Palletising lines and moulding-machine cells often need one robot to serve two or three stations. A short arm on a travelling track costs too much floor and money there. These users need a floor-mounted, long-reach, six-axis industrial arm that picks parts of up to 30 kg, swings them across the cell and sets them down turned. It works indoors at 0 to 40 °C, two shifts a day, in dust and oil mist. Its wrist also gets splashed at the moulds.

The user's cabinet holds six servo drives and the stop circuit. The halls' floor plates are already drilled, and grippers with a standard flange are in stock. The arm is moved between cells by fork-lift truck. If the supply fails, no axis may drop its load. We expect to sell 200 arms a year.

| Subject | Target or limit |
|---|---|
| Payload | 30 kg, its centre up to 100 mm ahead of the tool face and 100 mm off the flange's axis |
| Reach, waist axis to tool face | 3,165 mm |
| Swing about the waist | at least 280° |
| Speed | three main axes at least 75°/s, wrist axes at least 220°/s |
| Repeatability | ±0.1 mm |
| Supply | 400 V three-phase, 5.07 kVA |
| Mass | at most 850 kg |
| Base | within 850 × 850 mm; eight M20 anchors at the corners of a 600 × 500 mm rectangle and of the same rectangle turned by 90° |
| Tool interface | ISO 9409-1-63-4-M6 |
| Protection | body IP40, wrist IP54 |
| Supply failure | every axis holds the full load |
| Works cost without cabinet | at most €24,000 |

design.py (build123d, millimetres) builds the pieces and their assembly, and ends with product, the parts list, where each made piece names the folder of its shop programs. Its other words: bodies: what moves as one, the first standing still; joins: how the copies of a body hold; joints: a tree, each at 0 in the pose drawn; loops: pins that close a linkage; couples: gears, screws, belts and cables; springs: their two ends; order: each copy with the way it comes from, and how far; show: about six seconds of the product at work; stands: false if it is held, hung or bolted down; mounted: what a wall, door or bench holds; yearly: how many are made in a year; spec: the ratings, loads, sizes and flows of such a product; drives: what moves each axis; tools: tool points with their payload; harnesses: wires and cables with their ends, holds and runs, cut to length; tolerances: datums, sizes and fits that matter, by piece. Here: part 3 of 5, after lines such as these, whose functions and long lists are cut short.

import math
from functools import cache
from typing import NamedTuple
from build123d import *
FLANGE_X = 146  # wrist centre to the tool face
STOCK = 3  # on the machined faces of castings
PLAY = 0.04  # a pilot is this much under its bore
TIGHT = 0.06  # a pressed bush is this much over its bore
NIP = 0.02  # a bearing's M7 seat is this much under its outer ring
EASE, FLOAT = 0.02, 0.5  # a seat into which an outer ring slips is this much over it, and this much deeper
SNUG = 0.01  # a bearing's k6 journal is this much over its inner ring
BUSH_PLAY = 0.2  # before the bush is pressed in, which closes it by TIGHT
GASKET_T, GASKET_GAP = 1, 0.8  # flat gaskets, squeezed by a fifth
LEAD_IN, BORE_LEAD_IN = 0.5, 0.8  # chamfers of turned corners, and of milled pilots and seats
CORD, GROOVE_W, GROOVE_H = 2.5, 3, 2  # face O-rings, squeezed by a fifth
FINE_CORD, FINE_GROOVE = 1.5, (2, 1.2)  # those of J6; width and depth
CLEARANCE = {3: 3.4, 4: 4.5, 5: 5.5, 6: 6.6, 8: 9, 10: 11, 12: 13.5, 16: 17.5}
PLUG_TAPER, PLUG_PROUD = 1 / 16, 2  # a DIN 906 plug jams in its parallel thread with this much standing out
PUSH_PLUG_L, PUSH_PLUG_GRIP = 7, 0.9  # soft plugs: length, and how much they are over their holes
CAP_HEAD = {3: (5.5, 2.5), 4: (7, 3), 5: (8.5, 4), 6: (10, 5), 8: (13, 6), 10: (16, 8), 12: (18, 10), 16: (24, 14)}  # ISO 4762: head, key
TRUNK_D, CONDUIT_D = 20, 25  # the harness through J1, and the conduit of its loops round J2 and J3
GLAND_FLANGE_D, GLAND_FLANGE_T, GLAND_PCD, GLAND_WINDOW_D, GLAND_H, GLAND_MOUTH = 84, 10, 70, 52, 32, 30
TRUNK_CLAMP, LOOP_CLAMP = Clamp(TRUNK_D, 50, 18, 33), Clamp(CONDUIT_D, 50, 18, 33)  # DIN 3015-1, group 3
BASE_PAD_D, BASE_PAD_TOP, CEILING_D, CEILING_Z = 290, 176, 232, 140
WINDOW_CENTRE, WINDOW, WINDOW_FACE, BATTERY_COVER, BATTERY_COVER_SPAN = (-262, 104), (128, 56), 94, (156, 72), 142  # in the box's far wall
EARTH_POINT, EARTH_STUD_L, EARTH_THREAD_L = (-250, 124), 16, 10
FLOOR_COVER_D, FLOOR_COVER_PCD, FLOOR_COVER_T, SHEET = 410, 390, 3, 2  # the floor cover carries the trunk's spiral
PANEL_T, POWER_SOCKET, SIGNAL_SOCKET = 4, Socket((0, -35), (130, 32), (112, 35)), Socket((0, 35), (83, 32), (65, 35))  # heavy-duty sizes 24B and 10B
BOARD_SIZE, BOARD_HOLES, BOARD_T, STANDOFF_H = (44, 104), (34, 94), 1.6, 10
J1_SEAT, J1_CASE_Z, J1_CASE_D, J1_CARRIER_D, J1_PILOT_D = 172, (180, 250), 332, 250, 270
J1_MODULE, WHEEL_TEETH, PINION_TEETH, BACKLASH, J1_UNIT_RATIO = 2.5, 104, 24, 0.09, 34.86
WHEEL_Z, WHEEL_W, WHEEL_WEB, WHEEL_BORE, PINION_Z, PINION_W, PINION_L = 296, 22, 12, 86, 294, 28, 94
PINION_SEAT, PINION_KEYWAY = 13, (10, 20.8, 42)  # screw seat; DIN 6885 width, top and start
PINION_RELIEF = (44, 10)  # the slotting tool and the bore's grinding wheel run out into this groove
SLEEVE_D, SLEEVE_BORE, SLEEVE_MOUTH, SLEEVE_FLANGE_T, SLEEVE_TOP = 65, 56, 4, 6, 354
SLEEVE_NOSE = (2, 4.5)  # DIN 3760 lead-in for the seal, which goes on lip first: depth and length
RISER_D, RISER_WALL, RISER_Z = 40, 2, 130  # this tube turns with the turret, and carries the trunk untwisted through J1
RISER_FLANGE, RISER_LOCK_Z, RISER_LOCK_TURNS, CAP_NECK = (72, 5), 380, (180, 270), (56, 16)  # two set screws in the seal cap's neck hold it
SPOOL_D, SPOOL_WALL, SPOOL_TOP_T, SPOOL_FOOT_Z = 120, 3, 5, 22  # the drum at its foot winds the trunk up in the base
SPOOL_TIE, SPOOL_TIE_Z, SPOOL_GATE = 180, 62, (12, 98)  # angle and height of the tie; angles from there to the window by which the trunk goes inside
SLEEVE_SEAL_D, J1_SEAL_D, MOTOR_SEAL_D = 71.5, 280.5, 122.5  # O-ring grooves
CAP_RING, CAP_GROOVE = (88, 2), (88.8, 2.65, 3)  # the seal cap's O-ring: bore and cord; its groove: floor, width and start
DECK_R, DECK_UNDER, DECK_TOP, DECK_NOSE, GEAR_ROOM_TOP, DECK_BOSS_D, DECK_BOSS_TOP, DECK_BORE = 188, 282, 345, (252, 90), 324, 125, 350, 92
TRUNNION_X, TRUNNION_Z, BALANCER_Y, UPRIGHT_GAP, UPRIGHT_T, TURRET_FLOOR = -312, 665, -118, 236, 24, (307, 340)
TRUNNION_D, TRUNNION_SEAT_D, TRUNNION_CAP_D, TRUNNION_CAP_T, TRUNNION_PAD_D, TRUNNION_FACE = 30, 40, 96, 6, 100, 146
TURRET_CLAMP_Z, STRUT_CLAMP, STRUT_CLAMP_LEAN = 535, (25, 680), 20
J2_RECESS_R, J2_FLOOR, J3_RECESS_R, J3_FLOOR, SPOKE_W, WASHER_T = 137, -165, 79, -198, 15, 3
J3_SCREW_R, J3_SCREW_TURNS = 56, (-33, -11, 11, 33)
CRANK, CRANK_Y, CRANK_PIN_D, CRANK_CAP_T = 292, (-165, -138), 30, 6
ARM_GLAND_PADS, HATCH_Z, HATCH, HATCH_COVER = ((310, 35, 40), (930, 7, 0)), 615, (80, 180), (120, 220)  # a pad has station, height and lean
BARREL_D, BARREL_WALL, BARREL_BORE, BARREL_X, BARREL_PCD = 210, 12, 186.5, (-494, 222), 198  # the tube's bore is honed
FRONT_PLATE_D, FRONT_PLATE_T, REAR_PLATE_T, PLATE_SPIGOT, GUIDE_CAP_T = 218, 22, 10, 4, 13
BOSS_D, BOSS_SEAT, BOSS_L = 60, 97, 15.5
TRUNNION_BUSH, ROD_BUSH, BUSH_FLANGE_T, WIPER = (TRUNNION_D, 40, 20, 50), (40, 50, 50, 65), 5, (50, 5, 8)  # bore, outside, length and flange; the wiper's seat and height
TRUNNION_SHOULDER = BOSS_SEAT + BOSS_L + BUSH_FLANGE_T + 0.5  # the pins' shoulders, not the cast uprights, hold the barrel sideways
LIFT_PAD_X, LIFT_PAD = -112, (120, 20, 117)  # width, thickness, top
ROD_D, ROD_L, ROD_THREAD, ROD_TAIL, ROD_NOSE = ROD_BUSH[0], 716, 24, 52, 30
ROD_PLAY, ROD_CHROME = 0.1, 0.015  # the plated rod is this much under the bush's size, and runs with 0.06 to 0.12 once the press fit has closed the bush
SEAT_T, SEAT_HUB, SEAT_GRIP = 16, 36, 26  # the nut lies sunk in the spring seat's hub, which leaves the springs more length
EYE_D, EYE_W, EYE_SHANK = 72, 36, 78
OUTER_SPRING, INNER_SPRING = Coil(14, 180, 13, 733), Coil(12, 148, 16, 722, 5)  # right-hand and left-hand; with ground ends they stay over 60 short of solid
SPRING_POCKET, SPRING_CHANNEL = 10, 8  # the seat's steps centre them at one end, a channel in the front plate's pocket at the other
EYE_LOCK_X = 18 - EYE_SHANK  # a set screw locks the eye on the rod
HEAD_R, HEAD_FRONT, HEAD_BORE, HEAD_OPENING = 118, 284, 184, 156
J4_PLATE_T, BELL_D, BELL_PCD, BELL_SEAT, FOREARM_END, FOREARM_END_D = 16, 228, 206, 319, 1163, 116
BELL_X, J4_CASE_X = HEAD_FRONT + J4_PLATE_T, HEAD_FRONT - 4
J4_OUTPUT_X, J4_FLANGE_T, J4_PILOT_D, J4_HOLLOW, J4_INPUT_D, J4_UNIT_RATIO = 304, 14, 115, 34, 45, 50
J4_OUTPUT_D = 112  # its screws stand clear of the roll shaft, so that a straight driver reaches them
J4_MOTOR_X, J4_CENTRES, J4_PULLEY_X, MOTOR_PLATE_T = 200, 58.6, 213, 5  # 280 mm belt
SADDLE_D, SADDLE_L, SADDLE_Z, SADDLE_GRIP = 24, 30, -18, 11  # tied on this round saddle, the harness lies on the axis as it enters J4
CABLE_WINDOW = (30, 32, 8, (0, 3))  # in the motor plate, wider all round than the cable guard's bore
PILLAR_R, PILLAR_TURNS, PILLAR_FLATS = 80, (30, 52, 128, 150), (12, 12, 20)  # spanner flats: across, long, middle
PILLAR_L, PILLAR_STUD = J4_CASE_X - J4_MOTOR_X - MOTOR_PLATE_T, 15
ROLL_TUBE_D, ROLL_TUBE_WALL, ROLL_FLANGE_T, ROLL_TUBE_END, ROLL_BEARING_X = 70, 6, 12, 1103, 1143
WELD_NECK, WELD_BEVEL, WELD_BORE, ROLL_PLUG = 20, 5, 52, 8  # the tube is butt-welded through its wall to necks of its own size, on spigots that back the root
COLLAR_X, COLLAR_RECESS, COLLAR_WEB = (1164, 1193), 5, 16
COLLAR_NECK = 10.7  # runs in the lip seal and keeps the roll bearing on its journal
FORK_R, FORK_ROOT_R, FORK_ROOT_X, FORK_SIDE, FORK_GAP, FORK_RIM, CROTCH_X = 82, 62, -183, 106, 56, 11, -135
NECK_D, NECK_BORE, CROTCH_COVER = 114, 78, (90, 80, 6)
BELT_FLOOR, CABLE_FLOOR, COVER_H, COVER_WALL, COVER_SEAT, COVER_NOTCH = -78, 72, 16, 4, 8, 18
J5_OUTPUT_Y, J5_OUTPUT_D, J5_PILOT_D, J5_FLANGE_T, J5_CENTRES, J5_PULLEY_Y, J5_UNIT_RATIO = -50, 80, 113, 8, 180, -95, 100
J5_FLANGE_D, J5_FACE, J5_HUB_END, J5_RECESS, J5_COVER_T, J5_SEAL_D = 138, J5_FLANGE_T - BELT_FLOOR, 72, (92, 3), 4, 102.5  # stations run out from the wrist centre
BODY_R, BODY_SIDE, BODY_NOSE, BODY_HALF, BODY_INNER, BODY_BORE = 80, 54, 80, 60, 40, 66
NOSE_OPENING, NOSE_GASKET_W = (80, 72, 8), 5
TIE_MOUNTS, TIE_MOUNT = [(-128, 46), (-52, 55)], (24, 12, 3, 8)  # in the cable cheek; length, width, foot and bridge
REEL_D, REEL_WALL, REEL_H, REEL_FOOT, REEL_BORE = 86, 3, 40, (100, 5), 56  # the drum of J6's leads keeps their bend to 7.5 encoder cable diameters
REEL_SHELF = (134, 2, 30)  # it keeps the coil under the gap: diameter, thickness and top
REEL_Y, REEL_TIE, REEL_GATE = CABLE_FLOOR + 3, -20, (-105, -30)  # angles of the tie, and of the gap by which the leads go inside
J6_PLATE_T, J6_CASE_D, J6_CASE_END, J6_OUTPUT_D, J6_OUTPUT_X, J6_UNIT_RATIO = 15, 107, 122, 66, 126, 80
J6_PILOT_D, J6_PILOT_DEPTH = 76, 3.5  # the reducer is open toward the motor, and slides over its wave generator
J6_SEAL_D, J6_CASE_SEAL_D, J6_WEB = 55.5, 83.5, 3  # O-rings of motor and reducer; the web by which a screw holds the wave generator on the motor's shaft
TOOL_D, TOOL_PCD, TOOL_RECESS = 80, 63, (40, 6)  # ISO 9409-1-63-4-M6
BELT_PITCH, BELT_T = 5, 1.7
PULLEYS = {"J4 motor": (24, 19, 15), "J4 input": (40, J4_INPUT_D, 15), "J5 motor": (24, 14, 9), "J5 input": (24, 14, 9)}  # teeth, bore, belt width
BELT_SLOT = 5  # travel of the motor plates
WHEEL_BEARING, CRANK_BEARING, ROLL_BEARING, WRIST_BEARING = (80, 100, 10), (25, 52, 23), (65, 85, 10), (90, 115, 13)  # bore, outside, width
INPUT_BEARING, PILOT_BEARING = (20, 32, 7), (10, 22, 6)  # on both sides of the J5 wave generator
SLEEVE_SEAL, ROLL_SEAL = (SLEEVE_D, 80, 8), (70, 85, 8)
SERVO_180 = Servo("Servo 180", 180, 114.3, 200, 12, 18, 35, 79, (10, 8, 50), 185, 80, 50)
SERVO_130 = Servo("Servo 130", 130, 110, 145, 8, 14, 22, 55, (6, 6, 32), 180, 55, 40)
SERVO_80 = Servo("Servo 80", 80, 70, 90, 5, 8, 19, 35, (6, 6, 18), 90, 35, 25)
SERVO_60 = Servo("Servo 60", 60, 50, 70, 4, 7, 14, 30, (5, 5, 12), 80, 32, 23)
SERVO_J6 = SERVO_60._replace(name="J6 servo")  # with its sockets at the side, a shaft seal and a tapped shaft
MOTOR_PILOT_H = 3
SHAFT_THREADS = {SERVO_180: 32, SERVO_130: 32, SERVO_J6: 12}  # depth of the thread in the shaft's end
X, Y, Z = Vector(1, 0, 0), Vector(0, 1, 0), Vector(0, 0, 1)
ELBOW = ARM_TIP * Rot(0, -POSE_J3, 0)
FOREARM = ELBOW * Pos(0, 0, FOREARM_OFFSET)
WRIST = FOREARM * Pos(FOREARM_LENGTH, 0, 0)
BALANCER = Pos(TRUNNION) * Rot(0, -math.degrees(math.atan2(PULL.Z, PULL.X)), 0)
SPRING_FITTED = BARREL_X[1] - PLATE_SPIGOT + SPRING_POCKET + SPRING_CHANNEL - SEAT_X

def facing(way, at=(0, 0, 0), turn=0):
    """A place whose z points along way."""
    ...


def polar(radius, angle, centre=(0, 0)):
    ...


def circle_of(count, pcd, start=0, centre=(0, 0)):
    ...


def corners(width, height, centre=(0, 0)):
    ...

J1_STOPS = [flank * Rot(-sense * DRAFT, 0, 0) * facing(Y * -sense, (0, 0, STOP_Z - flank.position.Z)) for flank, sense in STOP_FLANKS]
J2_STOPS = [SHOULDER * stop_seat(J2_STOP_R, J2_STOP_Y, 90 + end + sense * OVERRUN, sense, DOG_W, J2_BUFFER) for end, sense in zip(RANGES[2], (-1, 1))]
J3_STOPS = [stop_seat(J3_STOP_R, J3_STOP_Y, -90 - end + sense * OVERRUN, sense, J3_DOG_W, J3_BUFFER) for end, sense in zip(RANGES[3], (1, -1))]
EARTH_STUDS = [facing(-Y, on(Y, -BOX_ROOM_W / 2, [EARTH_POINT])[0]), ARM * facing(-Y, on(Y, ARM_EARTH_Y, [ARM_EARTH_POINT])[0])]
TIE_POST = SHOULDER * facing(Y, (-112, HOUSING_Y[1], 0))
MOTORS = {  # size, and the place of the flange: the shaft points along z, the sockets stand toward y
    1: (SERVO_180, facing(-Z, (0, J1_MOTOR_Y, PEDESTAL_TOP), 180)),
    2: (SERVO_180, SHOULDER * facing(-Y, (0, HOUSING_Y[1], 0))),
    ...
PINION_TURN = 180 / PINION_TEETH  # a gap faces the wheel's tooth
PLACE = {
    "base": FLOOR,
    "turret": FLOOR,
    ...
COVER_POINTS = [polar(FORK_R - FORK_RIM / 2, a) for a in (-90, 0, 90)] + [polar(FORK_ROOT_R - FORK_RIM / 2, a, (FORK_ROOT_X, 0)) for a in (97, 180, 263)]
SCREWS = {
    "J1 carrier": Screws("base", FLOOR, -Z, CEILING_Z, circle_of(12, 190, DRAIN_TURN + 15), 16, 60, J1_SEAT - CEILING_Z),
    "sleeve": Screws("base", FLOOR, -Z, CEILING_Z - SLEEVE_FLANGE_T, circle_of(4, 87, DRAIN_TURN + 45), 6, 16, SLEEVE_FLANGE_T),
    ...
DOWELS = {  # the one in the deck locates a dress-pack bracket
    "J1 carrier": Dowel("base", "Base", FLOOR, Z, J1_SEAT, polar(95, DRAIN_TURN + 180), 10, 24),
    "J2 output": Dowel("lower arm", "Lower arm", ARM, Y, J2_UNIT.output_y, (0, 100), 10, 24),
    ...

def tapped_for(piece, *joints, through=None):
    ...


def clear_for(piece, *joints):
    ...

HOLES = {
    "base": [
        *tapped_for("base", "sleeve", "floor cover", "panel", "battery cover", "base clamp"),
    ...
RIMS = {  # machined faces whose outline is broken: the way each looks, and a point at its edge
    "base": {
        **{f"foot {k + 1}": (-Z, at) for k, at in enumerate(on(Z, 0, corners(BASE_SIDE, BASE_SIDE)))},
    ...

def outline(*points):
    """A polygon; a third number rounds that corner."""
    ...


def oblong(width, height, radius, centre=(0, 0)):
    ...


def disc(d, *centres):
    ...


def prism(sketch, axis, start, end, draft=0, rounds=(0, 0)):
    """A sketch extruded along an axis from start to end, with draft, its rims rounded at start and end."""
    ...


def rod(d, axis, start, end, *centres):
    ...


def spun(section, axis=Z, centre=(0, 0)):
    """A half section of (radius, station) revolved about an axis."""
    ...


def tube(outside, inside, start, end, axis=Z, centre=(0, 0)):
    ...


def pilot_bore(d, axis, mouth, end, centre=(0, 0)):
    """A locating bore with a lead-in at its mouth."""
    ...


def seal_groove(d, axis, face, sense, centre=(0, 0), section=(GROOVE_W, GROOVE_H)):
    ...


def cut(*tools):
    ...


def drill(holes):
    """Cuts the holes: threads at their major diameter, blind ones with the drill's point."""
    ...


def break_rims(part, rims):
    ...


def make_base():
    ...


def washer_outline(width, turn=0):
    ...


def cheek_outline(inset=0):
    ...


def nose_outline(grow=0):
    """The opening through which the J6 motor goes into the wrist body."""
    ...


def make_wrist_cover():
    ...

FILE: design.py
# ---- Turned pieces: steps of (diameter, length) from z = 0, outside and inside
class Turned(NamedTuple):
    outside: list
    inside: list = []
    bevels: dict = {}  # outside corners with more than a lead-in, by the number of the step that starts there
    mouths: dict = {}  # and inside ones
    nose: tuple = ()  # a cone on the far end, in place of its lead-in: depth and length

    @property
    def length(self):
        return sum(length for _, length in self.outside)

    def skin(self, inside=False):
        """(radius, z) along one side, with a lead-in on every proud corner."""
        steps, sense, bevels = (self.inside, -1, self.mouths) if inside else (self.outside, 1, self.bevels)
        points, z = [], 0
        for k, (d, length) in enumerate(steps):
            before, after = (not 0 <= n < len(steps) or sense * (d - steps[n][0]) > 2 * LEAD_IN for n in (k - 1, k + 1))
            first, last = bevels.get(k, LEAD_IN), bevels.get(k + 1, LEAD_IN)
            points += [(d / 2 - sense * first, z), (d / 2, z + first)] if before else [(d / 2, z)]
            z += length
            points += [(d / 2, z - last), (d / 2 - sense * last, z)] if after else [(d / 2, z)]
        if self.nose and not inside:
            points[-2:] = [(d / 2, z - self.nose[1]), (d / 2 - self.nose[0], z)]
        return points or [(0, 0), (0, self.length)]


RELIEF = (ROD_THREAD - 4.4, 5)  # DIN 76 thread relief
CRANK_SHANK = BALANCER_Y - CRANK_BEARING[2] / 2 - CRANK_Y[0]
GUARD_L = J4_OUTPUT_X - J4_PULLEY_X + 1
WELD_SPIGOT = (ROLL_TUBE_D - 2 * ROLL_TUBE_WALL - 0.2, ROLL_PLUG)
SPRING_POCKET_D, SPRING_HUB_D = OUTER_SPRING.d + 2, INNER_SPRING.bore - 1
TURNED = {
    "cable_sleeve": Turned([(102, SLEEVE_FLANGE_T), (SLEEVE_D - PLAY, SLEEVE_TOP - CEILING_Z)], [(SLEEVE_BORE, SLEEVE_FLANGE_T + SLEEVE_TOP - CEILING_Z)], mouths={0: SLEEVE_MOUTH}, nose=SLEEVE_NOSE),
    "adapter_ring": Turned([(J1_CASE_D - 2, DECK_UNDER - J1_CASE_Z[1]), (J1_PILOT_D - PLAY, 6)], [(J1_PILOT_D, 13), (258, DECK_UNDER - J1_CASE_Z[1] - 7)]),
    "centre_gear": Turned([(J1_MODULE * (WHEEL_TEETH + 2), WHEEL_W)], [(WHEEL_BORE, WHEEL_WEB), (230, WHEEL_W - WHEEL_WEB)]),
    "j1_pinion": Turned([(J1_MODULE * (PINION_TEETH + 2), PINION_W), (52, PINION_L - PINION_W)], [(20, PINION_SEAT), (CLEARANCE[12], SCREWS["J1 pinion"].grip), (SERVO_180.shaft_d, PINION_L - PINION_SEAT - SCREWS["J1 pinion"].grip)]),
    "seal_cap": Turned([(DECK_BORE - 0.1, 10), (122, 10), (84, 12), CAP_NECK], [(SLEEVE_SEAL[1], SLEEVE_SEAL[2] + 1), (SLEEVE_D + 2, 9), (RISER_D + 0.2, 14 + CAP_NECK[1])]),
    "gland_flange": Turned([(GLAND_FLANGE_D, GLAND_FLANGE_T)], [(40, GLAND_FLANGE_T)]),  # M40 x 1.5
    "crank_pin": Turned([(54, CRANK_CAP_T), (CRANK_PIN_D - PLAY, CRANK_SHANK), (CRANK_BEARING[0], CRANK_BEARING[2] - 0.3)]),
    "trunnion_pin": Turned([(TRUNNION_CAP_D, TRUNNION_CAP_T), (TRUNNION_SEAT_D - PLAY, TRUNNION_FACE - TRUNNION_SHOULDER), (TRUNNION_D - BUSH_PLAY, TRUNNION_SHOULDER - BOSS_SEAT - 2)]),

    "trunnion_boss": Turned([(BOSS_D - 0.1, BOSS_L)], [(TRUNNION_BUSH[1], BOSS_L)]),
    "front_plate": Turned([(BARREL_BORE - 0.4, PLATE_SPIGOT), (FRONT_PLATE_D, FRONT_PLATE_T)], [(SPRING_POCKET_D, SPRING_POCKET), (ROD_BUSH[1], PLATE_SPIGOT + FRONT_PLATE_T - SPRING_POCKET)]),
    "rear_plate": Turned([(BARREL_BORE - 0.4, PLATE_SPIGOT), (BARREL_D, REAR_PLATE_T)], [(6, PLATE_SPIGOT + REAR_PLATE_T)]),  # with a vent
    "guide_cap": Turned([(90, GUIDE_CAP_T)], [(ROD_BUSH[3] + 1, BUSH_FLANGE_T + 0.2), (ROD_D + 1, GUIDE_CAP_T - BUSH_FLANGE_T - 0.2 - WIPER[1]), WIPER[:2]]),
    "balancer_rod": Turned([(ROD_THREAD, ROD_TAIL - SEAT_GRIP - 2), RELIEF, (ROD_THREAD + 2 - 0.1, SEAT_GRIP - 3), (ROD_D - ROD_PLAY - 2 * ROD_CHROME, ROD_L), RELIEF, (ROD_THREAD, ROD_NOSE - RELIEF[1])]),
    "spring_seat": Turned([(180, SEAT_T - 10), (170 + 0.1, 10), (OUTER_SPRING.bore - 1, INNER_SPRING.step), (SPRING_HUB_D, SEAT_HUB - INNER_SPRING.step)], [(60, SEAT_T + SEAT_HUB - SEAT_GRIP), (ROD_THREAD + 2, SEAT_GRIP)]),
    "guide_ring": Turned([(BARREL_BORE - 1, 9.8)], [(170, 9.8)]),  # caught between the seat's rim and the outer spring; it runs dry in the honed barrel
    "j4_plate": Turned([(HEAD_BORE - PLAY, 4), (BELL_D, J4_PLATE_T), (HEAD_BORE - PLAY, 4)], [(J4_PILOT_D, J4_PLATE_T + 8)]),
    "motor_pillar": Turned([(14, PILLAR_L), (6, 2.65), (8, PILLAR_STUD - 2.65)]),
    "tie_saddle": Turned([(SADDLE_D, SADDLE_L)], bevels={0: 2, 1: 2}),
    "roll_flange": Turned(
        [(56 - PLAY, 3), (J4_OUTPUT_D, ROLL_FLANGE_T), (ROLL_TUBE_D, WELD_NECK), WELD_SPIGOT],
        [(50.5, 3), (40, ROLL_FLANGE_T), (WELD_BORE, WELD_NECK + ROLL_PLUG)],
        {3: WELD_BEVEL},
    ),
    "cable_guard": Turned([(J4_HOLLOW - 1.5, GUARD_L - 0.6), (50, 3.6), (40 + TIGHT, 9)], [(22, GUARD_L + 12)]),  # keeps the harness off the wave generator; its collar is shut in
    "roll_stub": Turned(
        [WELD_SPIGOT, (ROLL_TUBE_D, ROLL_BEARING_X - ROLL_TUBE_END), (ROLL_BEARING[0] + SNUG, COLLAR_X[0] + COLLAR_RECESS - ROLL_BEARING_X)],
        [(WELD_BORE, ROLL_PLUG + WELD_NECK), (34, COLLAR_X[0] + COLLAR_RECESS - ROLL_TUBE_END - WELD_NECK)],
        {1: WELD_BEVEL},
    ),
    "collar": Turned(
        [(ROLL_SEAL[0], COLLAR_NECK), (FOREARM_END_D, COLLAR_X[1] - COLLAR_X[0]), (NECK_BORE - PLAY, 4)],
        [(ROLL_BEARING[0] + SNUG + PLAY, COLLAR_NECK + COLLAR_RECESS), (34, COLLAR_WEB), (70, COLLAR_X[1] - COLLAR_X[0] + 4 - COLLAR_RECESS - COLLAR_WEB)],
    ),
    "j5_input_cover": Turned(
        [(J5_RECESS[0] - PLAY, J5_RECESS[1]), (J5_FLANGE_D, J5_COVER_T), (60, INPUT_BEARING[2] + 1 - J5_COVER_T)],
        [(J5_OUTPUT_D + 2, J5_RECESS[1]), (INPUT_BEARING[1] + EASE, INPUT_BEARING[2]), (29, 1)],
    ),
    "wrist_trunnion": Turned([(BODY_BORE - PLAY, 4), (WRIST_BEARING[0] + SNUG, CABLE_FLOOR - BODY_SIDE), (96, 3)], [(56, CABLE_FLOOR - BODY_SIDE + 7)]),
    "tool_flange": Turned([(30 - PLAY, 3), (TOOL_D, FLANGE_X - J6_OUTPUT_X)], [(20, FLANGE_X - J6_OUTPUT_X + 3 - TOOL_RECESS[1]), TOOL_RECESS]),
}


def turned(name):
    with BuildPart() as part:
        with BuildSketch(Plane.XZ):
            add(outline(*TURNED[name].skin(), *TURNED[name].skin(inside=True)[::-1]))
        revolve()
        drill(HOLES.get(name, []))
    return part.part


def tooth_gaps(teeth):
    """The gaps between involute teeth of 20 degrees; a tooth stands on x."""
    pitch_r, pressure = J1_MODULE * teeth / 2, math.radians(20)
    base_r, root_r, over_r = pitch_r * math.cos(pressure), pitch_r - 1.25 * J1_MODULE, pitch_r + 1.1 * J1_MODULE

    def flank(r, side):
        roll = math.acos(min(base_r / r, 1))
        half = math.pi / 2 / teeth + BACKLASH / 2 / pitch_r + math.tan(roll) - roll - math.tan(pressure) + pressure
        return polar(r, side * math.degrees(half))

    start = max(base_r, root_r)
    with BuildSketch() as gap:
        with BuildLine():
            for side in (-1, 1):
                Spline(*[flank(start + (over_r - start) * f, side) for f in (0, 0.15, 0.4, 0.7, 1)])
                if start > root_r:
                    Line(flank(root_r, side), flank(start, side))
            for r in (root_r, over_r):
                Line(flank(r, -1), flank(r, 1))
        make_face()
    return Sketch([Rot(0, 0, (k + 0.5) * 360 / teeth) * gap.face() for k in range(teeth)])


def make_centre_gear():
    with BuildPart() as part:
        add(turned("centre_gear"))
        extrude(tooth_gaps(WHEEL_TEETH), amount=WHEEL_W, dir=Z, mode=Mode.SUBTRACT)
    return part.part


def make_j1_pinion():
    width, top, start = PINION_KEYWAY
    with BuildPart() as part:
        add(turned("j1_pinion"))
        extrude(tooth_gaps(PINION_TEETH), amount=PINION_W, dir=Z, mode=Mode.SUBTRACT)
        cut(prism(oblong(top, width, 0, (top / 2, 0)), Z, start, PINION_L), rod(PINION_RELIEF[0], Z, start - PINION_RELIEF[1], start))
    return part.part


def make_motor_pillar():
    with BuildPart() as part:
        add(turned("motor_pillar"))
        with Locations((0, 0, PILLAR_FLATS[2])), GridLocations(0, PILLAR_FLATS[0] + 4, 1, 2):
            Box(20, 4, PILLAR_FLATS[1], mode=Mode.SUBTRACT)
    return part.part


def make_cable_sleeve():
    return turned("cable_sleeve")


def make_adapter_ring():
    return turned("adapter_ring")


def make_seal_cap():
    floor, width, start = CAP_GROOVE
    with BuildPart() as part:
        add(turned("seal_cap"))
        cut(tube(DECK_BORE, floor, start, start + width))
    return part.part


def make_gland_flange():
    return turned("gland_flange")


def make_crank_pin():
    return turned("crank_pin")


def make_trunnion_pin():
    return turned("trunnion_pin")


def make_trunnion_boss():
    return turned("trunnion_boss")


def make_front_plate():
    with BuildPart() as part:
        add(turned("front_plate"))
        cut(tube(SPRING_POCKET_D, SPRING_HUB_D, SPRING_POCKET, SPRING_POCKET + SPRING_CHANNEL))
    return part.part


def make_rear_plate():
    return turned("rear_plate")


def make_guide_cap():
    return turned("guide_cap")


def make_balancer_rod():
    return turned("balancer_rod")


def make_spring_seat():
    return turned("spring_seat")


def make_guide_ring():
    return turned("guide_ring")


def make_j4_plate():
    return turned("j4_plate")


def make_tie_saddle():
    return turned("tie_saddle")


def make_roll_flange():
    return turned("roll_flange")


def make_cable_guard():
    return turned("cable_guard")


def make_roll_stub():
    return turned("roll_stub")


def make_collar():
    return turned("collar")


def make_j5_input_cover():
    return turned("j5_input_cover")


def make_wrist_trunnion():
    return turned("wrist_trunnion")


def make_tool_flange():
    return turned("tool_flange")


# ---- Milled, sawn, coiled and printed pieces
def eye_outline():
    with BuildSketch() as sketch:
        Circle(EYE_D / 2)
        Rectangle(EYE_SHANK, ROD_D + 2, align=(Align.MAX, Align.CENTER))
        fillet([v for v in sketch.vertices() if -EYE_D / 2 < v.X < 0], 20)
    return sketch.sketch


def make_rod_eye():
    with BuildPart() as part:
        extrude(eye_outline(), amount=EYE_W)
        cut(rod(CRANK_BEARING[1] - 5, Z, 0, EYE_W), pilot_bore(CRANK_BEARING[1] - NIP, Z, EYE_W, (EYE_W - CRANK_BEARING[2]) / 2))
        drill(HOLES["rod_eye"])
    return part.part


def j6_plate_outline():
    return oblong(2 * BODY_SIDE, 2 * BODY_HALF + 4, 8)


def make_j6_plate():
    with BuildPart() as part:
        extrude(j6_plate_outline(), amount=J6_PLATE_T)
        cut(pilot_bore(SERVO_J6.pilot_d, Z, 0, J6_PLATE_T), seal_groove(J6_SEAL_D, Z, 0, 1, section=FINE_GROOVE))
        cut(pilot_bore(J6_PILOT_D, Z, J6_PLATE_T, J6_PLATE_T - J6_PILOT_DEPTH), seal_groove(J6_CASE_SEAL_D, Z, J6_PLATE_T, -1, section=FINE_GROOVE))
        break_rims(part, RIMS["j6_plate"])
        drill(HOLES["j6_plate"])
    return part.part


def make_barrel():
    with BuildPart() as part:
        add(tube(BARREL_D, BARREL_BORE, *BARREL_X, X))
        cut(*(rod(BOSS_D, Y, side * BOSS_SEAT, side * BARREL_D) for side in (-1, 1)))
        drill(HOLES["barrel"])
    return part.part


ROLL_TUBE_X = J4_OUTPUT_X + ROLL_FLANGE_T + WELD_NECK


def make_roll_tube():
    with BuildPart() as part:
        add(tube(ROLL_TUBE_D, ROLL_TUBE_D - 2 * ROLL_TUBE_WALL, 0, ROLL_TUBE_END - ROLL_TUBE_X))
    return part.part


RISER_L = TURRET_CLAMP_Z - TRUNK_CLAMP.width / 2 - RISER_Z - 0.5


def make_riser_tube():
    with BuildPart() as part:
        add(tube(RISER_D, RISER_D - 2 * RISER_WALL, 0, RISER_L))
    return part.part


def make_spring(coil):
    with BuildPart() as part:
        add(tube(coil.d, coil.bore, 0, SPRING_FITTED - coil.step))
    return part.part


def make_balancer_spring():
    return make_spring(OUTER_SPRING)


def make_inner_spring():
    return make_spring(INNER_SPRING)


def chord(d, angles):
    return d * math.sin(math.radians(angles[1] - angles[0]) / 2)


def make_trunk_drum():
    r, top, bore = SPOOL_D / 2, RISER_Z - RISER_FLANGE[1], RISER_D / 2 - RISER_WALL - 1
    with BuildPart() as part:
        add(tube(SPOOL_D, SPOOL_D - 2 * SPOOL_WALL, SPOOL_FOOT_Z, top - SPOOL_TOP_T))
        cut(Rot(0, 0, sum(SPOOL_GATE) / 2) * prism(oblong(chord(SPOOL_D, SPOOL_GATE), 48, 12, (0, SPOOL_TIE_Z + 10)), X, 0, SPOOL_D))
        fillet([edge for edge in part.edges() if edge.bounding_box().max.Z < top - SPOOL_TOP_T - 1], 1)
        add(spun([(bore, top - SPOOL_TOP_T, 3), (r, top - SPOOL_TOP_T), (r, top, 3), (bore, top, 1)]))
        cut(*(prism(oblong(10, 3, 1, (0, SPOOL_TIE_Z + side * TRUNK_D / 2)), X, 0, SPOOL_D) for side in (-1, 1)))  # for the tie
        drill(HOLES["trunk_drum"])
    return part.part


def make_cable_drum():
    (foot_d, foot), bore, (shelf_d, shelf_t, shelf_top) = REEL_FOOT, REEL_BORE / 2, REEL_SHELF
    with BuildSketch() as shelf:
        add(outline((0, 0), *(polar(shelf_d, angle) for angle in (REEL_GATE[0] - 15, sum(REEL_GATE) / 2, REEL_GATE[1] + 2))))
        Circle(shelf_d / 2, mode=Mode.INTERSECT)
        fillet([v for v in shelf.vertices() if math.hypot(v.X, v.Y) > 1], 8)
        Circle(REEL_D / 2 - 1.5, mode=Mode.SUBTRACT)
    with BuildPart() as part:
        add(tube(REEL_D, REEL_D - 2 * REEL_WALL, 0, REEL_H, Y))
        cut(Rot(0, -sum(REEL_GATE) / 2, 0) * prism(oblong(2 * (REEL_H - shelf_top), chord(REEL_D, REEL_GATE), 6, (REEL_H, 0)), X, 0, REEL_D))
        fillet([edge for edge in part.edges() if edge.bounding_box().min.Y > foot], 1)
        add(prism(shelf.sketch, Y, shelf_top - shelf_t, shelf_top, rounds=(0.8, 0.8)))
        add(spun([(bore, 0), (foot_d / 2, 0), (foot_d / 2, foot, 4), (bore, foot, 2)], Y))
        cut(Rot(0, -REEL_TIE, 0) * prism(oblong(3, 6, 1, (shelf_top, 0)), X, 0, REEL_D))  # for the tie
        cut(rod(10, Y, 0, foot + 0.5, *SCREWS["wrist trunnion"].points))  # room for the trunnion's screw heads
        drill(HOLES["cable_drum"])
    return part.part


# ---- Laser-cut pieces and the board
def plate(sketch, thickness, windows=(), holes=()):
    with BuildPart() as part:
        extrude(sketch, amount=thickness, dir=Z)
        for window in windows:
            extrude(window, amount=thickness, dir=Z, mode=Mode.SUBTRACT)
        drill(holes)
    return part.part


def slots(joint, turn):
    """Slots that let a motor plate slide to tension its belt."""
    with BuildSketch() as sketch:
        with Locations(*SCREWS[joint].points):
            SlotCenterToCenter(BELT_SLOT, CLEARANCE[SCREWS[joint].size], rotation=turn)
    return sketch.sketch


def make_floor_cover():
    return plate(disc(FLOOR_COVER_D), FLOOR_COVER_T, holes=HOLES["floor_cover"])


def make_riser_flange():
    return plate(disc(RISER_FLANGE[0]), RISER_FLANGE[1], [disc(RISER_D - 2 * RISER_WALL)], HOLES["riser_flange"])


def make_connector_plate():
    return plate(oblong(176, 132, 5), PANEL_T, [oblong(*socket.window, 2, socket.centre) for socket in (POWER_SOCKET, SIGNAL_SOCKET)], HOLES["connector_plate"])


def make_battery_cover():
    return plate(oblong(*BATTERY_COVER[::-1], 8), PANEL_T, [disc(4.2, *corners(*BOARD_HOLES))], HOLES["battery_cover"])


HOLDER_PEGS = (-4, 22.25), (-16, -24.25)  # Keystone 2460 holder for an AA cell


def make_battery_board():
    return plate(oblong(*BOARD_SIZE, 0), BOARD_T, [disc(3.2, *corners(*BOARD_HOLES)), disc(2.64, *HOLDER_PEGS)])


def make_hatch_cover():
    return plate(oblong(*HATCH_COVER, 40), SHEET, holes=HOLES["hatch_cover"])


def make_washer_plate():
    return plate(washer_outline(24), WASHER_T, [disc(CLEARANCE[12], *(polar(J3_SCREW_R, a) for a in J3_SCREW_TURNS))])


def make_crank_washer():
    return plate(disc(31), 3, [disc(CLEARANCE[8])])


def make_lifting_pad():
    width, thickness, top = LIFT_PAD
    return plate(outline((-width / 2, 70), (width / 2, 70), (width / 2, top, 4), (-width / 2, top, 4)), thickness, [disc(BARREL_D)], HOLES["lifting_pad"])


def make_j4_motor_plate():
    half = (22, SADDLE_Z - 10, 6), (28, 12, 6), (48, 12, 10), (76, 30, 6), (76, 48, 10), (56, 74, 10), (36, J4_CENTRES + 40, 6)  # it passes the elbow's rear window
    blank = outline(*half, *((-x, y, r) for x, y, r in half[::-1]))
    return plate(blank, MOTOR_PLATE_T, [disc(SERVO_80.pilot_d + 0.3, (0, J4_CENTRES)), oblong(*CABLE_WINDOW), slots("J4 motor plate", 90)], HOLES["j4_motor_plate"])


def make_j5_motor_plate():
    half = (-32, 30, 4), (-16, 48, 3), (20, 48, 3), (32, 30, 4)
    return plate(outline(*half, *((x, -y, r) for x, y, r in half[::-1])), MOTOR_PLATE_T, [disc(SERVO_60.pilot_d + 0.3), slots("J5 motor plate", 0)], HOLES["j5_motor_plate"])


def make_crotch_cover():
    return plate(oblong(*CROTCH_COVER), SHEET, holes=HOLES["crotch_cover"])


def make_crotch_gasket():
    return plate(oblong(*CROTCH_COVER), GASKET_T, [disc(NECK_BORE - 2 * STOCK - 4), disc(CLEARANCE[4], *SCREWS["crotch cover"].points)])


def make_nose_gasket():
    return plate(nose_outline(NOSE_GASKET_W - 0.3), GASKET_T, [nose_outline(0.7)])


def make_wrist_gasket():
    return plate(cheek_outline(), GASKET_T, [cheek_outline(FORK_RIM), disc(CLEARANCE[4], *COVER_POINTS)])


# ---- Bought: servo motors
def keyway(shaft_d, key, start, end):
    """The room of a DIN 6885 key in a hub, toward x."""
    top = shaft_d / 2 + 0.4 * key[1] + 0.1
    return prism(oblong(top, key[0], 0, (top / 2, 0)), Z, start, end)


def key_on(shaft_d, key, end):
    width, height, length = key
    with BuildSketch() as sketch:
        with Locations((0, end - length / 2)):
            SlotOverall(length, width, rotation=90)
    return prism(sketch.sketch, X, shaft_d / 2 - 0.6 * height, shaft_d / 2 + 0.4 * height - 0.1)


def motor_outline(servo):
    with BuildSketch() as sketch:
        RectangleRounded(servo.square, servo.square, servo.square / 9)
        with PolarLocations(servo.pcd / 2 + 2 * servo.screw, 4, 45):
            SlotCenterToCenter(4 * servo.screw, 2.8 * servo.screw, mode=Mode.SUBTRACT)
    return sketch.sketch


def air_gap(servo):
    """Diameter, and the two ends, of the magnets."""
    return round(0.55 * servo.square), -servo.flange_t - 0.12 * servo.stator_l, -0.9 * servo.stator_l


def sockets(servo):
    """Mouth, way out and size of the power socket and of the encoder's."""
    half, brake_end = servo.square / 2, -servo.stator_l - servo.brake_l
    if servo is SERVO_180:
        return (Vector(-30, half + 22, brake_end + 45), -X, 30), (Vector(-24, half - 2, brake_end - 28), -X, 22)
    if servo is SERVO_130:
        return (Vector(31, half + 48, brake_end + 45), Z, 28), (Vector(0, half + 22, brake_end), Z, 22)
    if servo is SERVO_J6:
        return [(Vector(half + 3, y, brake_end + 18), X, 14) for y in (-10, 10)]
    tail = brake_end - servo.encoder_l - 3
    return (Vector(0, 10, tail), -Z, 14), (Vector(0, -10, tail), -Z, 14)


def socket_parts(servo):
    """The parts of the motor that carry the two sockets."""
    return ("brake", "encoder") if servo.square > 100 else ("brake", "brake") if servo is SERVO_J6 else ("encoder", "encoder")


def socket_housings(servo, name):
    """Adds a part's sockets: the large ones are angled, the small ones sit flat."""
    for (mouth, out, d), owner in zip(sockets(servo), socket_parts(servo)):
        if owner == name and servo.square > 100:
            elbow = mouth - out * 0.85 * d
            add([facing(out, mouth) * rod(d, Z, -1.4 * d, 0), prism(oblong(d - 2, d - 2, 4, (elbow.X, elbow.Z)), Y, servo.square / 4, mouth.Y)])
        elif owner == name:
            add(facing(out, mouth) * rod(d, Z, -5, 0))


@cache
def make_stator(servo):
    d, front, back = air_gap(servo)
    with BuildPart() as part:
        extrude(oblong(servo.square, servo.square, servo.square / 9), amount=-servo.flange_t)
        extrude(motor_outline(servo), amount=-servo.stator_l)
        add(prism(disc(servo.pilot_d - PLAY), Z, 0, MOTOR_PILOT_H, rounds=(0, LEAD_IN)))
        cut(rod(servo.shaft_d + 0.04, Z, -servo.stator_l, MOTOR_PILOT_H), rod(d + 1, Z, back - 0.05, front + 0.05))
        cut(rod(CLEARANCE[servo.screw], Z, -servo.flange_t, 0, *circle_of(4, servo.pcd, 45)))
    return part.part


@cache
def make_rotor(servo):
    d, front, back = air_gap(servo)
    with BuildPart() as part:
        add(rod(servo.shaft_d - 0.02, Z, -servo.stator_l - servo.brake_l - 10, servo.shaft_l))
        add(rod(d, Z, back, front))
        add(key_on(servo.shaft_d, servo.key, servo.shaft_l - servo.key[0] + (servo.square < 100) * 4))
        if servo in SHAFT_THREADS:
            cut(rod(servo.screw, Z, servo.shaft_l - SHAFT_THREADS[servo], servo.shaft_l))
    return part.part


@cache
def make_brake(servo):
    start, end = -servo.stator_l, -servo.stator_l - servo.brake_l
    with BuildPart() as part:
        add(prism(motor_outline(servo), Z, start, end))
        socket_housings(servo, "brake")
        cut(rod(servo.shaft_d + 1, Z, start, end))
    return part.part


@cache
def make_encoder(servo):
    start = -servo.stator_l - servo.brake_l
    with BuildPart() as part:
        add(prism(disc(0.82 * servo.square), Z, start, start - servo.encoder_l, rounds=(0, servo.square / 14)))
        socket_housings(servo, "encoder")
        cut(rod(servo.shaft_d + 1, Z, start, start - 11))
    return part.part


# ---- Bought: reducers
RACE = 0.05  # play of a unit's own bearing
UNIT_HOLES = {
    "J1 reducer carrier": [*tapped_for("j1_unit", "J1 carrier"), DOWELS["J1 carrier"].easy("j1_unit")],
    "J1 reducer input": tapped_for("j1_unit", "centre gear", through=11),
    "J2 reducer output": [*tapped_for("j2_output", "J2 output"), DOWELS["J2 output"].easy("j2_output")],
    "J3 reducer output": [*tapped_for("j3_output", "J3 output"), DOWELS["J3 output"].easy("j3_output")],
    "J4 flexspline": [*tapped_for("j4_unit", "J4 output"), DOWELS["J4 output"].easy("j4_unit")],
    "J5 flexspline": [*tapped_for("j5_output", "J5 output"), DOWELS["J5 output"].tight("j5_output")],
    "J6 flexspline": [*tapped_for("j6_unit", "tool flange"), DOWELS["tool flange"].easy("j6_unit")],
}


def ridge(radius, start, end, play=0):
    """The ridge by which a unit's inner part runs in its main bearing."""
    return (radius + play, start - play), (radius + 4 + play, start - play), (radius + 4 + play, end + play), (radius + play, end + play)


def make_j1_reducer_case():
    low, high = J1_CASE_Z
    bore = J1_CARRIER_D / 2
    with BuildPart() as part:
        add(spun([(bore + RACE, low), *ridge(bore, 195, 240, RACE), (bore + RACE, high + 12), (J1_PILOT_D / 2 - PLAY / 2, high + 12, 1), (J1_PILOT_D / 2 - PLAY / 2, high), (J1_CASE_D / 2, high, 1), (J1_CASE_D / 2, low, 2)]))
        cut(seal_groove(J1_SEAL_D, Z, high, -1))
        drill(SCREWS["J1 case"].seats("j1_unit", 20, 14))
    return part.part


def make_j1_reducer_carrier():
    r = J1_CARRIER_D / 2
    with BuildPart() as part:
        add(spun([(37.5, J1_SEAT), (r - PLAY / 2, J1_SEAT, LEAD_IN), (r - PLAY / 2, 195), *ridge(r, 195, 240)[1:], (r, 268), (54 + RACE, 268), *ridge(54, 246, 256, RACE)[::-1], (54 + RACE, 241), (37.5, 241)]))
        cut(seal_groove(MOTOR_SEAL_D, Z, J1_SEAT, 1))
        drill(UNIT_HOLES["J1 reducer carrier"])
    return part.part


def make_j1_reducer_input():
    seat, journal, top = WHEEL_BORE / 2 - PLAY / 2, WHEEL_BEARING[0] / 2, GEAR_ROOM_TOP + WHEEL_BEARING[2]
    with BuildPart() as part:
        add(spun([(35, 242), (54, 242), *ridge(54, 246, 256), (54, 268), (44, 268), (44, WHEEL_Z - 11), (64, WHEEL_Z - 11), (64, WHEEL_Z), (seat, WHEEL_Z), (seat, GEAR_ROOM_TOP), (journal, GEAR_ROOM_TOP), (journal, top), (35, top)]))
        drill(UNIT_HOLES["J1 reducer input"])
    return part.part


def make_cycloid_case(unit, holes):
    (front, seat), bore, pilot = unit.flange_y, unit.output_d / 2, unit.pilot_d / 2 - PLAY / 2
    skin = (pilot, unit.back_y, 1), (pilot, seat), (unit.flange_d / 2, seat), (unit.flange_d / 2, front), (unit.nose_d / 2, front), (unit.nose_d / 2, unit.nose_y)
    with BuildPart() as part:
        add(spun([(bore + RACE, unit.nose_y), *ridge(bore, unit.nose_y + 10, unit.back_y - 10, RACE), (bore + RACE, unit.back_y), *skin]))
        cut(seal_groove(unit.seal_d, Z, seat, -1))
        drill(holes)
    return part.part


def make_cycloid_output(unit, servo, holes):
    r, bore = unit.output_d / 2, servo.shaft_d / 2 + 8
    with BuildPart() as part:
        add(spun([(bore, unit.output_y), (r - PLAY / 2, unit.output_y, LEAD_IN), (r - PLAY / 2, unit.nose_y + 10), *ridge(r, unit.nose_y + 10, unit.back_y - 10)[1:], (r, unit.back_y), (bore, unit.back_y)]))
        cut(seal_groove(SLEEVE_SEAL_D, Z, unit.output_y, 1))
        drill(holes)
    return part.part


def make_input_gear(servo, motor_y, end):
    """The reducer's input gear, bored and keyed for the motor by its maker."""
    tip = motor_y - servo.shaft_l
    with BuildPart() as part:
        add(tube(servo.shaft_d + 15, CLEARANCE[servo.screw], end, motor_y - 12))
        cut(rod(servo.shaft_d, Z, tip, motor_y), keyway(servo.shaft_d, servo.key, tip + 2, motor_y))
    return part.part


J4_KEY, J5_KEY = (6, 4, 18), SERVO_60.key


def make_j4_circular_spline():
    seat = J4_CASE_X - HEAD_FRONT
    with BuildPart() as part:
        inside = (J4_INPUT_D / 2 + RACE, -48), (J4_INPUT_D / 2 + RACE, -42), (48 + RACE, -42), *ridge(48, -16, -2, RACE), (48 + RACE, 4)
        add(spun([*inside, (J4_PILOT_D / 2 - PLAY / 2, 4, LEAD_IN), (J4_PILOT_D / 2 - PLAY / 2, seat), (71, seat), (71, seat - J4_FLANGE_T), (56, seat - J4_FLANGE_T), (56, -48, 3)]))
        drill(clear_for("j4_unit", "J4 case"))
    return part.part


def make_j4_flexspline():
    face = J4_OUTPUT_X - HEAD_FRONT
    with BuildPart() as part:
        add(spun([(40.5, -40), (42, -40), (42, -20), (48, -20), *ridge(48, -16, -2), (48, 4.5), (J4_OUTPUT_D / 2, 4.5), (J4_OUTPUT_D / 2, face), (28, face), (28, face - 4), (J4_INPUT_D / 2 + RACE, face - 4), (J4_INPUT_D / 2 + RACE, -18), (40.5, -18)]))
        drill(UNIT_HOLES["J4 flexspline"])
    return part.part


def make_j4_wave_generator():
    start = J4_PULLEY_X - HEAD_FRONT
    with BuildPart() as part:
        add(tube(J4_INPUT_D - 0.02, J4_HOLLOW, start, 4))
        add([tube(80, J4_HOLLOW, -40, -28), tube(52, J4_HOLLOW, RACE - 42, -18 - RACE)])
        add(key_on(J4_INPUT_D, J4_KEY, start + J4_KEY[2] + 2))
    return part.part


def make_j5_circular_spline():
    seat, r, pilot, recess = -BELT_FLOOR, J5_OUTPUT_D / 2, J5_PILOT_D / 2 - PLAY / 2, J5_FACE - J5_RECESS[1] - 0.5
    with BuildPart() as part:
        inside = (r + RACE, 57), *ridge(r, 60, 69, RACE), (r + RACE, recess), (J5_RECESS[0] / 2, recess), (J5_RECESS[0] / 2, J5_FACE)
        add(spun([*inside, (J5_FLANGE_D / 2, J5_FACE), (J5_FLANGE_D / 2, seat), (pilot, seat), (pilot, 57, LEAD_IN)]))
        cut(seal_groove(J5_SEAL_D, Z, J5_FACE, -1))
        drill(clear_for("j5_case", "J5 case"))
    return part.part


PILOT_BEARING_Z = J5_HUB_END - 1 - PILOT_BEARING[2]


def make_j5_flexspline():
    r, seat = J5_OUTPUT_D / 2, (PILOT_BEARING[1] + EASE) / 2
    pocket = (seat, J5_HUB_END, LEAD_IN), (seat, PILOT_BEARING_Z - 0.2), (seat - 2, PILOT_BEARING_Z - 0.2), (seat - 2, PILOT_BEARING_Z - 2), (0, PILOT_BEARING_Z - 2)
    with BuildPart() as part:
        add(spun([(0, -J5_OUTPUT_Y), (r - PLAY / 2, -J5_OUTPUT_Y, LEAD_IN), (r - PLAY / 2, 60), *ridge(r, 60, 69)[1:], (r, J5_FACE - 2), (r - 1.5, J5_FACE - 2), (r - 1.5, J5_HUB_END), *pocket]))
        drill(UNIT_HOLES["J5 flexspline"])
    return part.part


def make_j5_wave_generator():
    """Its maker fits it to a shaft with two journals and a keyed end."""
    end = SERVO_60.shaft_l - BELT_FLOOR
    with BuildPart() as part:
        add([rod(PILOT_BEARING[0] + SNUG, Z, PILOT_BEARING_Z, J5_HUB_END), rod(PILOT_BEARING[0] + 3, Z, J5_HUB_END - 1, J5_FACE - 1), rod(J5_OUTPUT_D - 4, Z, J5_HUB_END + 1, J5_FACE - 1)])
        add([rod(INPUT_BEARING[0] + 3, Z, J5_FACE - 2, J5_FACE), rod(INPUT_BEARING[0] + SNUG, Z, J5_FACE, -J5_PULLEY_Y), rod(SERVO_60.shaft_d - 0.02, Z, J5_FACE, end)])
        add(key_on(SERVO_60.shaft_d, J5_KEY, end - 0.5))
    return part.part


J6_RACE_R = 38


def make_j6_circular_spline():
    seat, r, pilot = BODY_NOSE + J6_PLATE_T, J6_OUTPUT_D / 2, J6_PILOT_D / 2 - PLAY / 2
    with BuildPart() as part:
        inside = (r + RACE, seat - 3), (r + RACE, 103.5), (J6_RACE_R + RACE, 103.5), *ridge(J6_RACE_R, 106, 114, RACE), (J6_RACE_R + RACE, 116.5), (r + 0.5, 116.5), (r + 0.5, J6_CASE_END)
        add(spun([*inside, (J6_CASE_D / 2, J6_CASE_END), (J6_CASE_D / 2, seat), (pilot, seat), (pilot, seat - 3, LEAD_IN)]))
        drill(SCREWS["J6 case"].seats("j6_unit", 9, J6_CASE_END - SCREWS["J6 case"].station))
    return part.part


def make_j6_flexspline():
    r = J6_OUTPUT_D / 2
    with BuildPart() as part:
        cup = (0, 119), (16, 119), (16, 108), (31.5, 108), (31.5, 97), (r, 97), (r, 104)
        add(spun([*cup, (J6_RACE_R, 104), *ridge(J6_RACE_R, 106, 114), (J6_RACE_R, 116), (r, 116), (r, J6_OUTPUT_X), (15, J6_OUTPUT_X), (15, J6_OUTPUT_X - 4), (0, J6_OUTPUT_X - 4)]))
        drill(UNIT_HOLES["J6 flexspline"])
    return part.part


def make_j6_wave_generator():
    tip = BODY_NOSE + SERVO_J6.shaft_l
    with BuildPart() as part:
        add([rod(62, Z, 97, 106), rod(26, Z, 100, tip + J6_WEB)])
        cut(rod(SERVO_J6.shaft_d, Z, BODY_NOSE, tip), keyway(SERVO_J6.shaft_d, SERVO_J6.key, BODY_NOSE, tip), rod(CLEARANCE[SERVO_J6.screw], Z, tip, tip + J6_WEB))
    return part.part


# ---- Bought: belts, bearings, seals and fittings
def pitch_radius(pulley):
    return PULLEYS[pulley][0] * BELT_PITCH / 2 / math.pi


def tip_radius(pulley):
    return pitch_radius(pulley) - 0.57  # HTD 5M


def pulley_width(pulley):
    return PULLEYS[pulley][2] + 7

@cache
def make_pulley(pulley):
    """Only a motor's pulley has flanges, so the belt slides onto the reducer's from the side."""
    teeth, bore, _ = PULLEYS[pulley]
    r, width = tip_radius(pulley), pulley_width(pulley)
    with BuildPart() as part:
        with BuildSketch():
            Circle(r)
            with PolarLocations(r - 0.6, teeth, 180 / teeth):
                Circle(1.55, mode=Mode.SUBTRACT)
        extrude(amount=width)
        if "motor" in pulley:
            add([rod(2 * r + 6, Z, z, z + 2) for z in (0, width - 2)])
        cut(rod(bore, Z, 0, width), keyway(bore, {"J4 motor": SERVO_80.key, "J4 input": J4_KEY}.get(pulley, J5_KEY), 0, width), rod(4, Y, 0, r + 1, (0, width / 2)))
    return part.part


def make_belt(small, large, centres):
    """It lies round the large pulley at the origin and the small one toward y."""
    with BuildPart() as part:
        with BuildSketch():
            lean = math.degrees(math.asin((tip_radius(large) - tip_radius(small)) / centres))
            for grow, mode in ((BELT_T, Mode.ADD), (0, Mode.SUBTRACT)):
                with BuildLine():
                    top = CenterArc((0, centres), tip_radius(small) + grow, lean, 180 - 2 * lean)
                    bottom = CenterArc((0, 0), tip_radius(large) + grow, 180 - lean, 180 + 2 * lean)
                    Line(top @ 1, bottom @ 0)
                    Line(bottom @ 1, top @ 0)
                make_face(mode=mode)
        extrude(amount=PULLEYS[small][2] / 2, both=True)
    return part.part


def make_bearing_ring(size, outer):
    bore, outside, width = size
    split_r, play = bore / 2 + (outside - bore) / 6, 0.03 * outer
    race = (split_r + play, 0), (split_r + play, width / 3 - play), (split_r + 2 + play, width / 3 - play), (split_r + 2 + play, width * 2 / 3 + play), (split_r + play, width * 2 / 3 + play), (split_r + play, width)
    seat = (outside if outer else bore) / 2
    with BuildPart() as part:
        add(spun([*race, (seat, width, 0.8), (seat, 0, 0.8)]))
    return part.part


def make_lip_seal(size):
    bore, outside, width = size
    with BuildPart() as part:
        add(spun([(bore / 2, 1), (bore / 2 + 2.5, 1), (bore / 2 + 3, width - 2), (outside / 2 - 2, width - 2), (outside / 2 - 2, 0), (outside / 2, 0), (outside / 2, width, 0.8), (bore / 2 + 1.5, width), (bore / 2, 2)]))
    return part.part


@cache
def make_o_ring(d, cord=CORD):
    with BuildPart() as part:
        Torus(d / 2, cord / 2)
    return part.part


@cache
def make_cap_screw(size, length):
    head, key = CAP_HEAD[size]
    tip = min(0.6, 0.12 * size)
    with BuildPart() as part:
        add(spun([(0, -length), (size / 2 - tip, -length), (size / 2, tip - length), (size / 2, 0), (head / 2, 0), (head / 2, 0.9 * size), (0.44 * head, size), (0, size)]))
        with BuildSketch(Plane.XY.offset(size)):
            RegularPolygon(key / 2, 6, major_radius=False)
        extrude(amount=-0.55 * size, mode=Mode.SUBTRACT)
    return part.part


@cache
def make_set_screw(size, length):
    with BuildPart() as part:
        add(spun([(0, -length), (size / 2 - 0.5, -length), (size / 2, 0.5 - length), (size / 2, 0), (0, 0)]))
        with BuildSketch():
            RegularPolygon(size / 4, 6, major_radius=False)
        extrude(amount=-0.4 * size, mode=Mode.SUBTRACT)
    return part.part


@cache
def make_taper_plug(plug):
    """Its thread has the nominal size at z = 0."""
    tip = PLUG_PROUD - plug.length
    with BuildPart() as part:
        add(spun([(0, tip), *(((plug.d + PLUG_TAPER * z) / 2, z) for z in (tip, PLUG_PROUD)), (0, PLUG_PROUD)]))
        with BuildSketch(Plane.XY.offset(PLUG_PROUD)):
            RegularPolygon(plug.d / 4, 6, major_radius=False)
        extrude(amount=-plug.length / 2, mode=Mode.SUBTRACT)
    return part.part


@cache
def make_push_plug(hole, brim=0):
    """A soft cup, with a pip in it to pull it by."""
    r = (hole + PUSH_PLUG_GRIP) / 2
    with BuildPart() as part:
        add(spun([(0, -PUSH_PLUG_L), (r - 0.8, -PUSH_PLUG_L), (r, 1.5 - PUSH_PLUG_L), (r, 1), (0, 1)]))
        add(rod(2 * (r + brim), Z, 0, 1))
        cut(tube(hole - 2, hole / 3, -3, 1))
    return part.part


def make_rod_nut():
    with BuildPart() as part:
        with BuildSketch():
            RegularPolygon(18, 6, major_radius=False)
            Circle(ROD_THREAD / 2, mode=Mode.SUBTRACT)
        extrude(amount=21.5)
        add(spun([(0, 0), (18, 0), (21, 2.4), (21, 19.1), (18, 21.5), (0, 21.5)]), mode=Mode.INTERSECT)
    return part.part


@cache
def make_standoff():
    with BuildPart() as part:
        add(tube(4.2, 3, 0, STANDOFF_H))
    return part.part


@cache
def make_buffer(buffer):
    with BuildPart() as part:
        add(spun([(0, -buffer.stud), (4, -buffer.stud), (4, 0), (buffer.d / 2, 0), (buffer.d / 2, 3), (buffer.d / 2 - 2, buffer.h, 3), (0, buffer.h)]))
    return part.part


@cache
def make_dowel(d, length):
    with BuildPart() as part:
        add(rod(d, Z, 0, length))
        chamfer(part.edges().filter_by(GeomType.CIRCLE), d / 10)
    return part.part


@cache
def make_bush(size):
    """Its flange stands on z = 0."""
    bore, outside, length, flange = size
    with BuildPart() as part:
        add([tube(outside + TIGHT, bore, BUSH_FLANGE_T - length, 0), tube(flange, bore, 0, BUSH_FLANGE_T)])
        rims = part.edges().filter_by(GeomType.CIRCLE).group_by(Axis.Z)
        chamfer(rims[0] + rims[-1], LEAD_IN)
    return part.part


def make_rod_wiper():
    (outside, seat, height), r = WIPER, ROD_D / 2 - 0.6  # its lip grips the rod
    with BuildPart() as part:
        add(spun([(r + 1, 0), (outside / 2, 0, LEAD_IN), (outside / 2, seat), (r + 2.5, seat), (r + 1, height), (r, height), (r, height - 1), (r + 1, seat - 1)]))
    return part.part


@cache
def make_clamp_half(clamp):
    with BuildPart() as part:
        extrude(oblong(clamp.length, clamp.width, 3), amount=clamp.half)
        cut(rod(clamp.bore, Y, -clamp.width, clamp.width), rod(CLEARANCE[6], Z, 0, clamp.half, *circle_of(2, clamp.span)))
    return part.part


@cache
def make_gland(bore):
    """Body, nut and reducing seal of an M40 gland as one solid"""
    with BuildPart() as part:
        add(spun([(0, -GLAND_FLANGE_T), (20, -GLAND_FLANGE_T), (20, 22), (22, 22), (22, GLAND_H, 6), (0, GLAND_H)]))
        for start, height in ((0, 6), (11, 13)):
            with BuildSketch(Plane.XY.offset(start)):
                RegularPolygon(23, 6, major_radius=False)
            extrude(amount=height)
        Hole(bore / 2)
        cut(rod(GLAND_MOUTH, Z, 22, GLAND_H), rod(GLAND_MOUTH + 2, Z, -GLAND_FLANGE_T, 2))
    return part.part


@cache
def make_tie_mount():
    length, width, foot, bridge = TIE_MOUNT
    with BuildPart() as part:
        extrude(oblong(length, width, 2), amount=foot)
        extrude(oblong(length / 2 - 1, width, 2, (-length / 4, 0)), amount=bridge)
        cut(prism(oblong(6, 3, 0, (-length / 4, foot + 1.5)), Y, -width, width), rod(CLEARANCE[4], Z, 0, foot, (length / 4, 0)))
    return part.part


@cache
def make_earth_stud():
    with BuildPart() as part:
        with BuildSketch():
            RegularPolygon(5, 6, major_radius=False)
            Circle(2.5, mode=Mode.SUBTRACT)
        extrude(amount=-EARTH_STUD_L)
        add(rod(5, Z, -2, EARTH_THREAD_L))
    return part.part


def make_blanking_plug():
    with BuildPart() as part:
        add([rod(CONDUIT_D, Z, 2, 22), rod(GLAND_MOUTH - 1, Z, 22, GLAND_H - 3)])
    return part.part


SOCKET_DEPTH = 24


def make_socket(socket):
    """Heavy-duty bulkhead housing, with its crimp insert and locking pins."""
    (length, width), span = socket.window, socket.pitch[0]
    with BuildPart() as part:
        extrude(oblong(span + 10, 43, 4), amount=-5)
        extrude(oblong(span - 10, 41, 5), amount=-28)
        extrude(oblong(length - 1, width - 1, 2), amount=SOCKET_DEPTH)
        add(rod(5, X, -span / 2, span / 2, (0, -20)))
        cut(prism(oblong(length + 2, width, 3), Z, -10, -28), rod(CLEARANCE[4], Z, -5, 0, *corners(*socket.pitch)))
    return part.part


# ---- Where the small pieces sit
def screws(size, length, locked=True):
    return [place * make_cap_screw(size, length) for joint in SCREWS.values() if (joint.size, joint.length, joint.locked) == (size, length, locked) for place in joint.places()]


def dowels(d):
    return [dowel.place() * Pos(0, 0, -dowel.length / 2) * make_dowel(d, dowel.length) for dowel in DOWELS.values() if dowel.d == d]


def on_balancer(x, way=X):
    return BALANCER * facing(way, (x, 0, 0))


def on_forearm(x):
    return FOREARM * facing(X, (x, 0, 0))


def set_screw_place(place, pulley):
    return place * facing(Y, (0, PULLEYS[pulley][1] / 2 + 6, pulley_width(pulley) / 2))


def o_rings(d, *faces):
    """Each lies in a groove that is sunk along z."""
    return [face * Pos(0, 0, GROOVE_H / 2) * make_o_ring(d) for face in faces]


def motor_parts(make, *axes):
    return [MOTORS[k][1] * Rot(0, 0, -PINION_TURN * (make is make_rotor and k == 1)) * make(MOTORS[k][0]) for k in axes]


BUFFERS = {1: J1_STOPS, 2: J2_STOPS, 3: [ELBOW * seat for seat in J3_STOPS]}
PULLEY_PLACES = [
    (on_forearm(J4_PULLEY_X) * Pos(0, J4_CENTRES, 0), "J4 motor"),
    (on_forearm(J4_PULLEY_X), "J4 input"),
    (WRIST * facing(-Y, (-J5_CENTRES, J5_PULLEY_Y, 0)), "J5 motor"),
    (WRIST * facing(-Y, (0, J5_PULLEY_Y, 0)), "J5 input"),
]
CRANK_BEARING_PLACE = PLACE["rod_eye"] * Pos(0, 0, (EYE_W - CRANK_BEARING[2]) / 2)
EYE_LOCK = PLACE["rod_eye"] * facing(Y, (EYE_LOCK_X, ROD_THREAD / 2 + 8, EYE_W / 2))
CHEEK_RIMS = [WRIST * facing(Y * side, (0, side * FORK_SIDE, 0)) for side in (-1, 1)]
WRIST_BEARING_PLACE = WRIST * facing(Y, (0, CABLE_FLOOR - WRIST_BEARING[2], 0))
PILLARS = [*(PLACE["j4_motor_plate"] * Pos(*p, MOTOR_PLATE_T) for p in SCREWS["J4 motor plate"].points), TIE_POST * facing(-Z, (0, 0, PILLAR_L))]  # the last carries the harness
HALVES = (Rot(0, 180, 0), Rot(0, 0, 0))

if __name__ == "__main__":
    trunnion_pin, trunnion_boss = make_trunnion_pin(), make_trunnion_boss()
    gland_flange, washer_plate, motor_pillar = make_gland_flange(), make_washer_plate(), make_motor_pillar()
    wrist_cover, wrist_gasket = make_wrist_cover(), make_wrist_gasket()
    assembly = Compound(children=[
        PLACE["base"] * make_base(),  # Base-1
        PLACE["floor_cover"] * make_floor_cover(),  # Floor cover-1
        *[place * make_earth_stud() for place in EARTH_STUDS],  # Earth stud
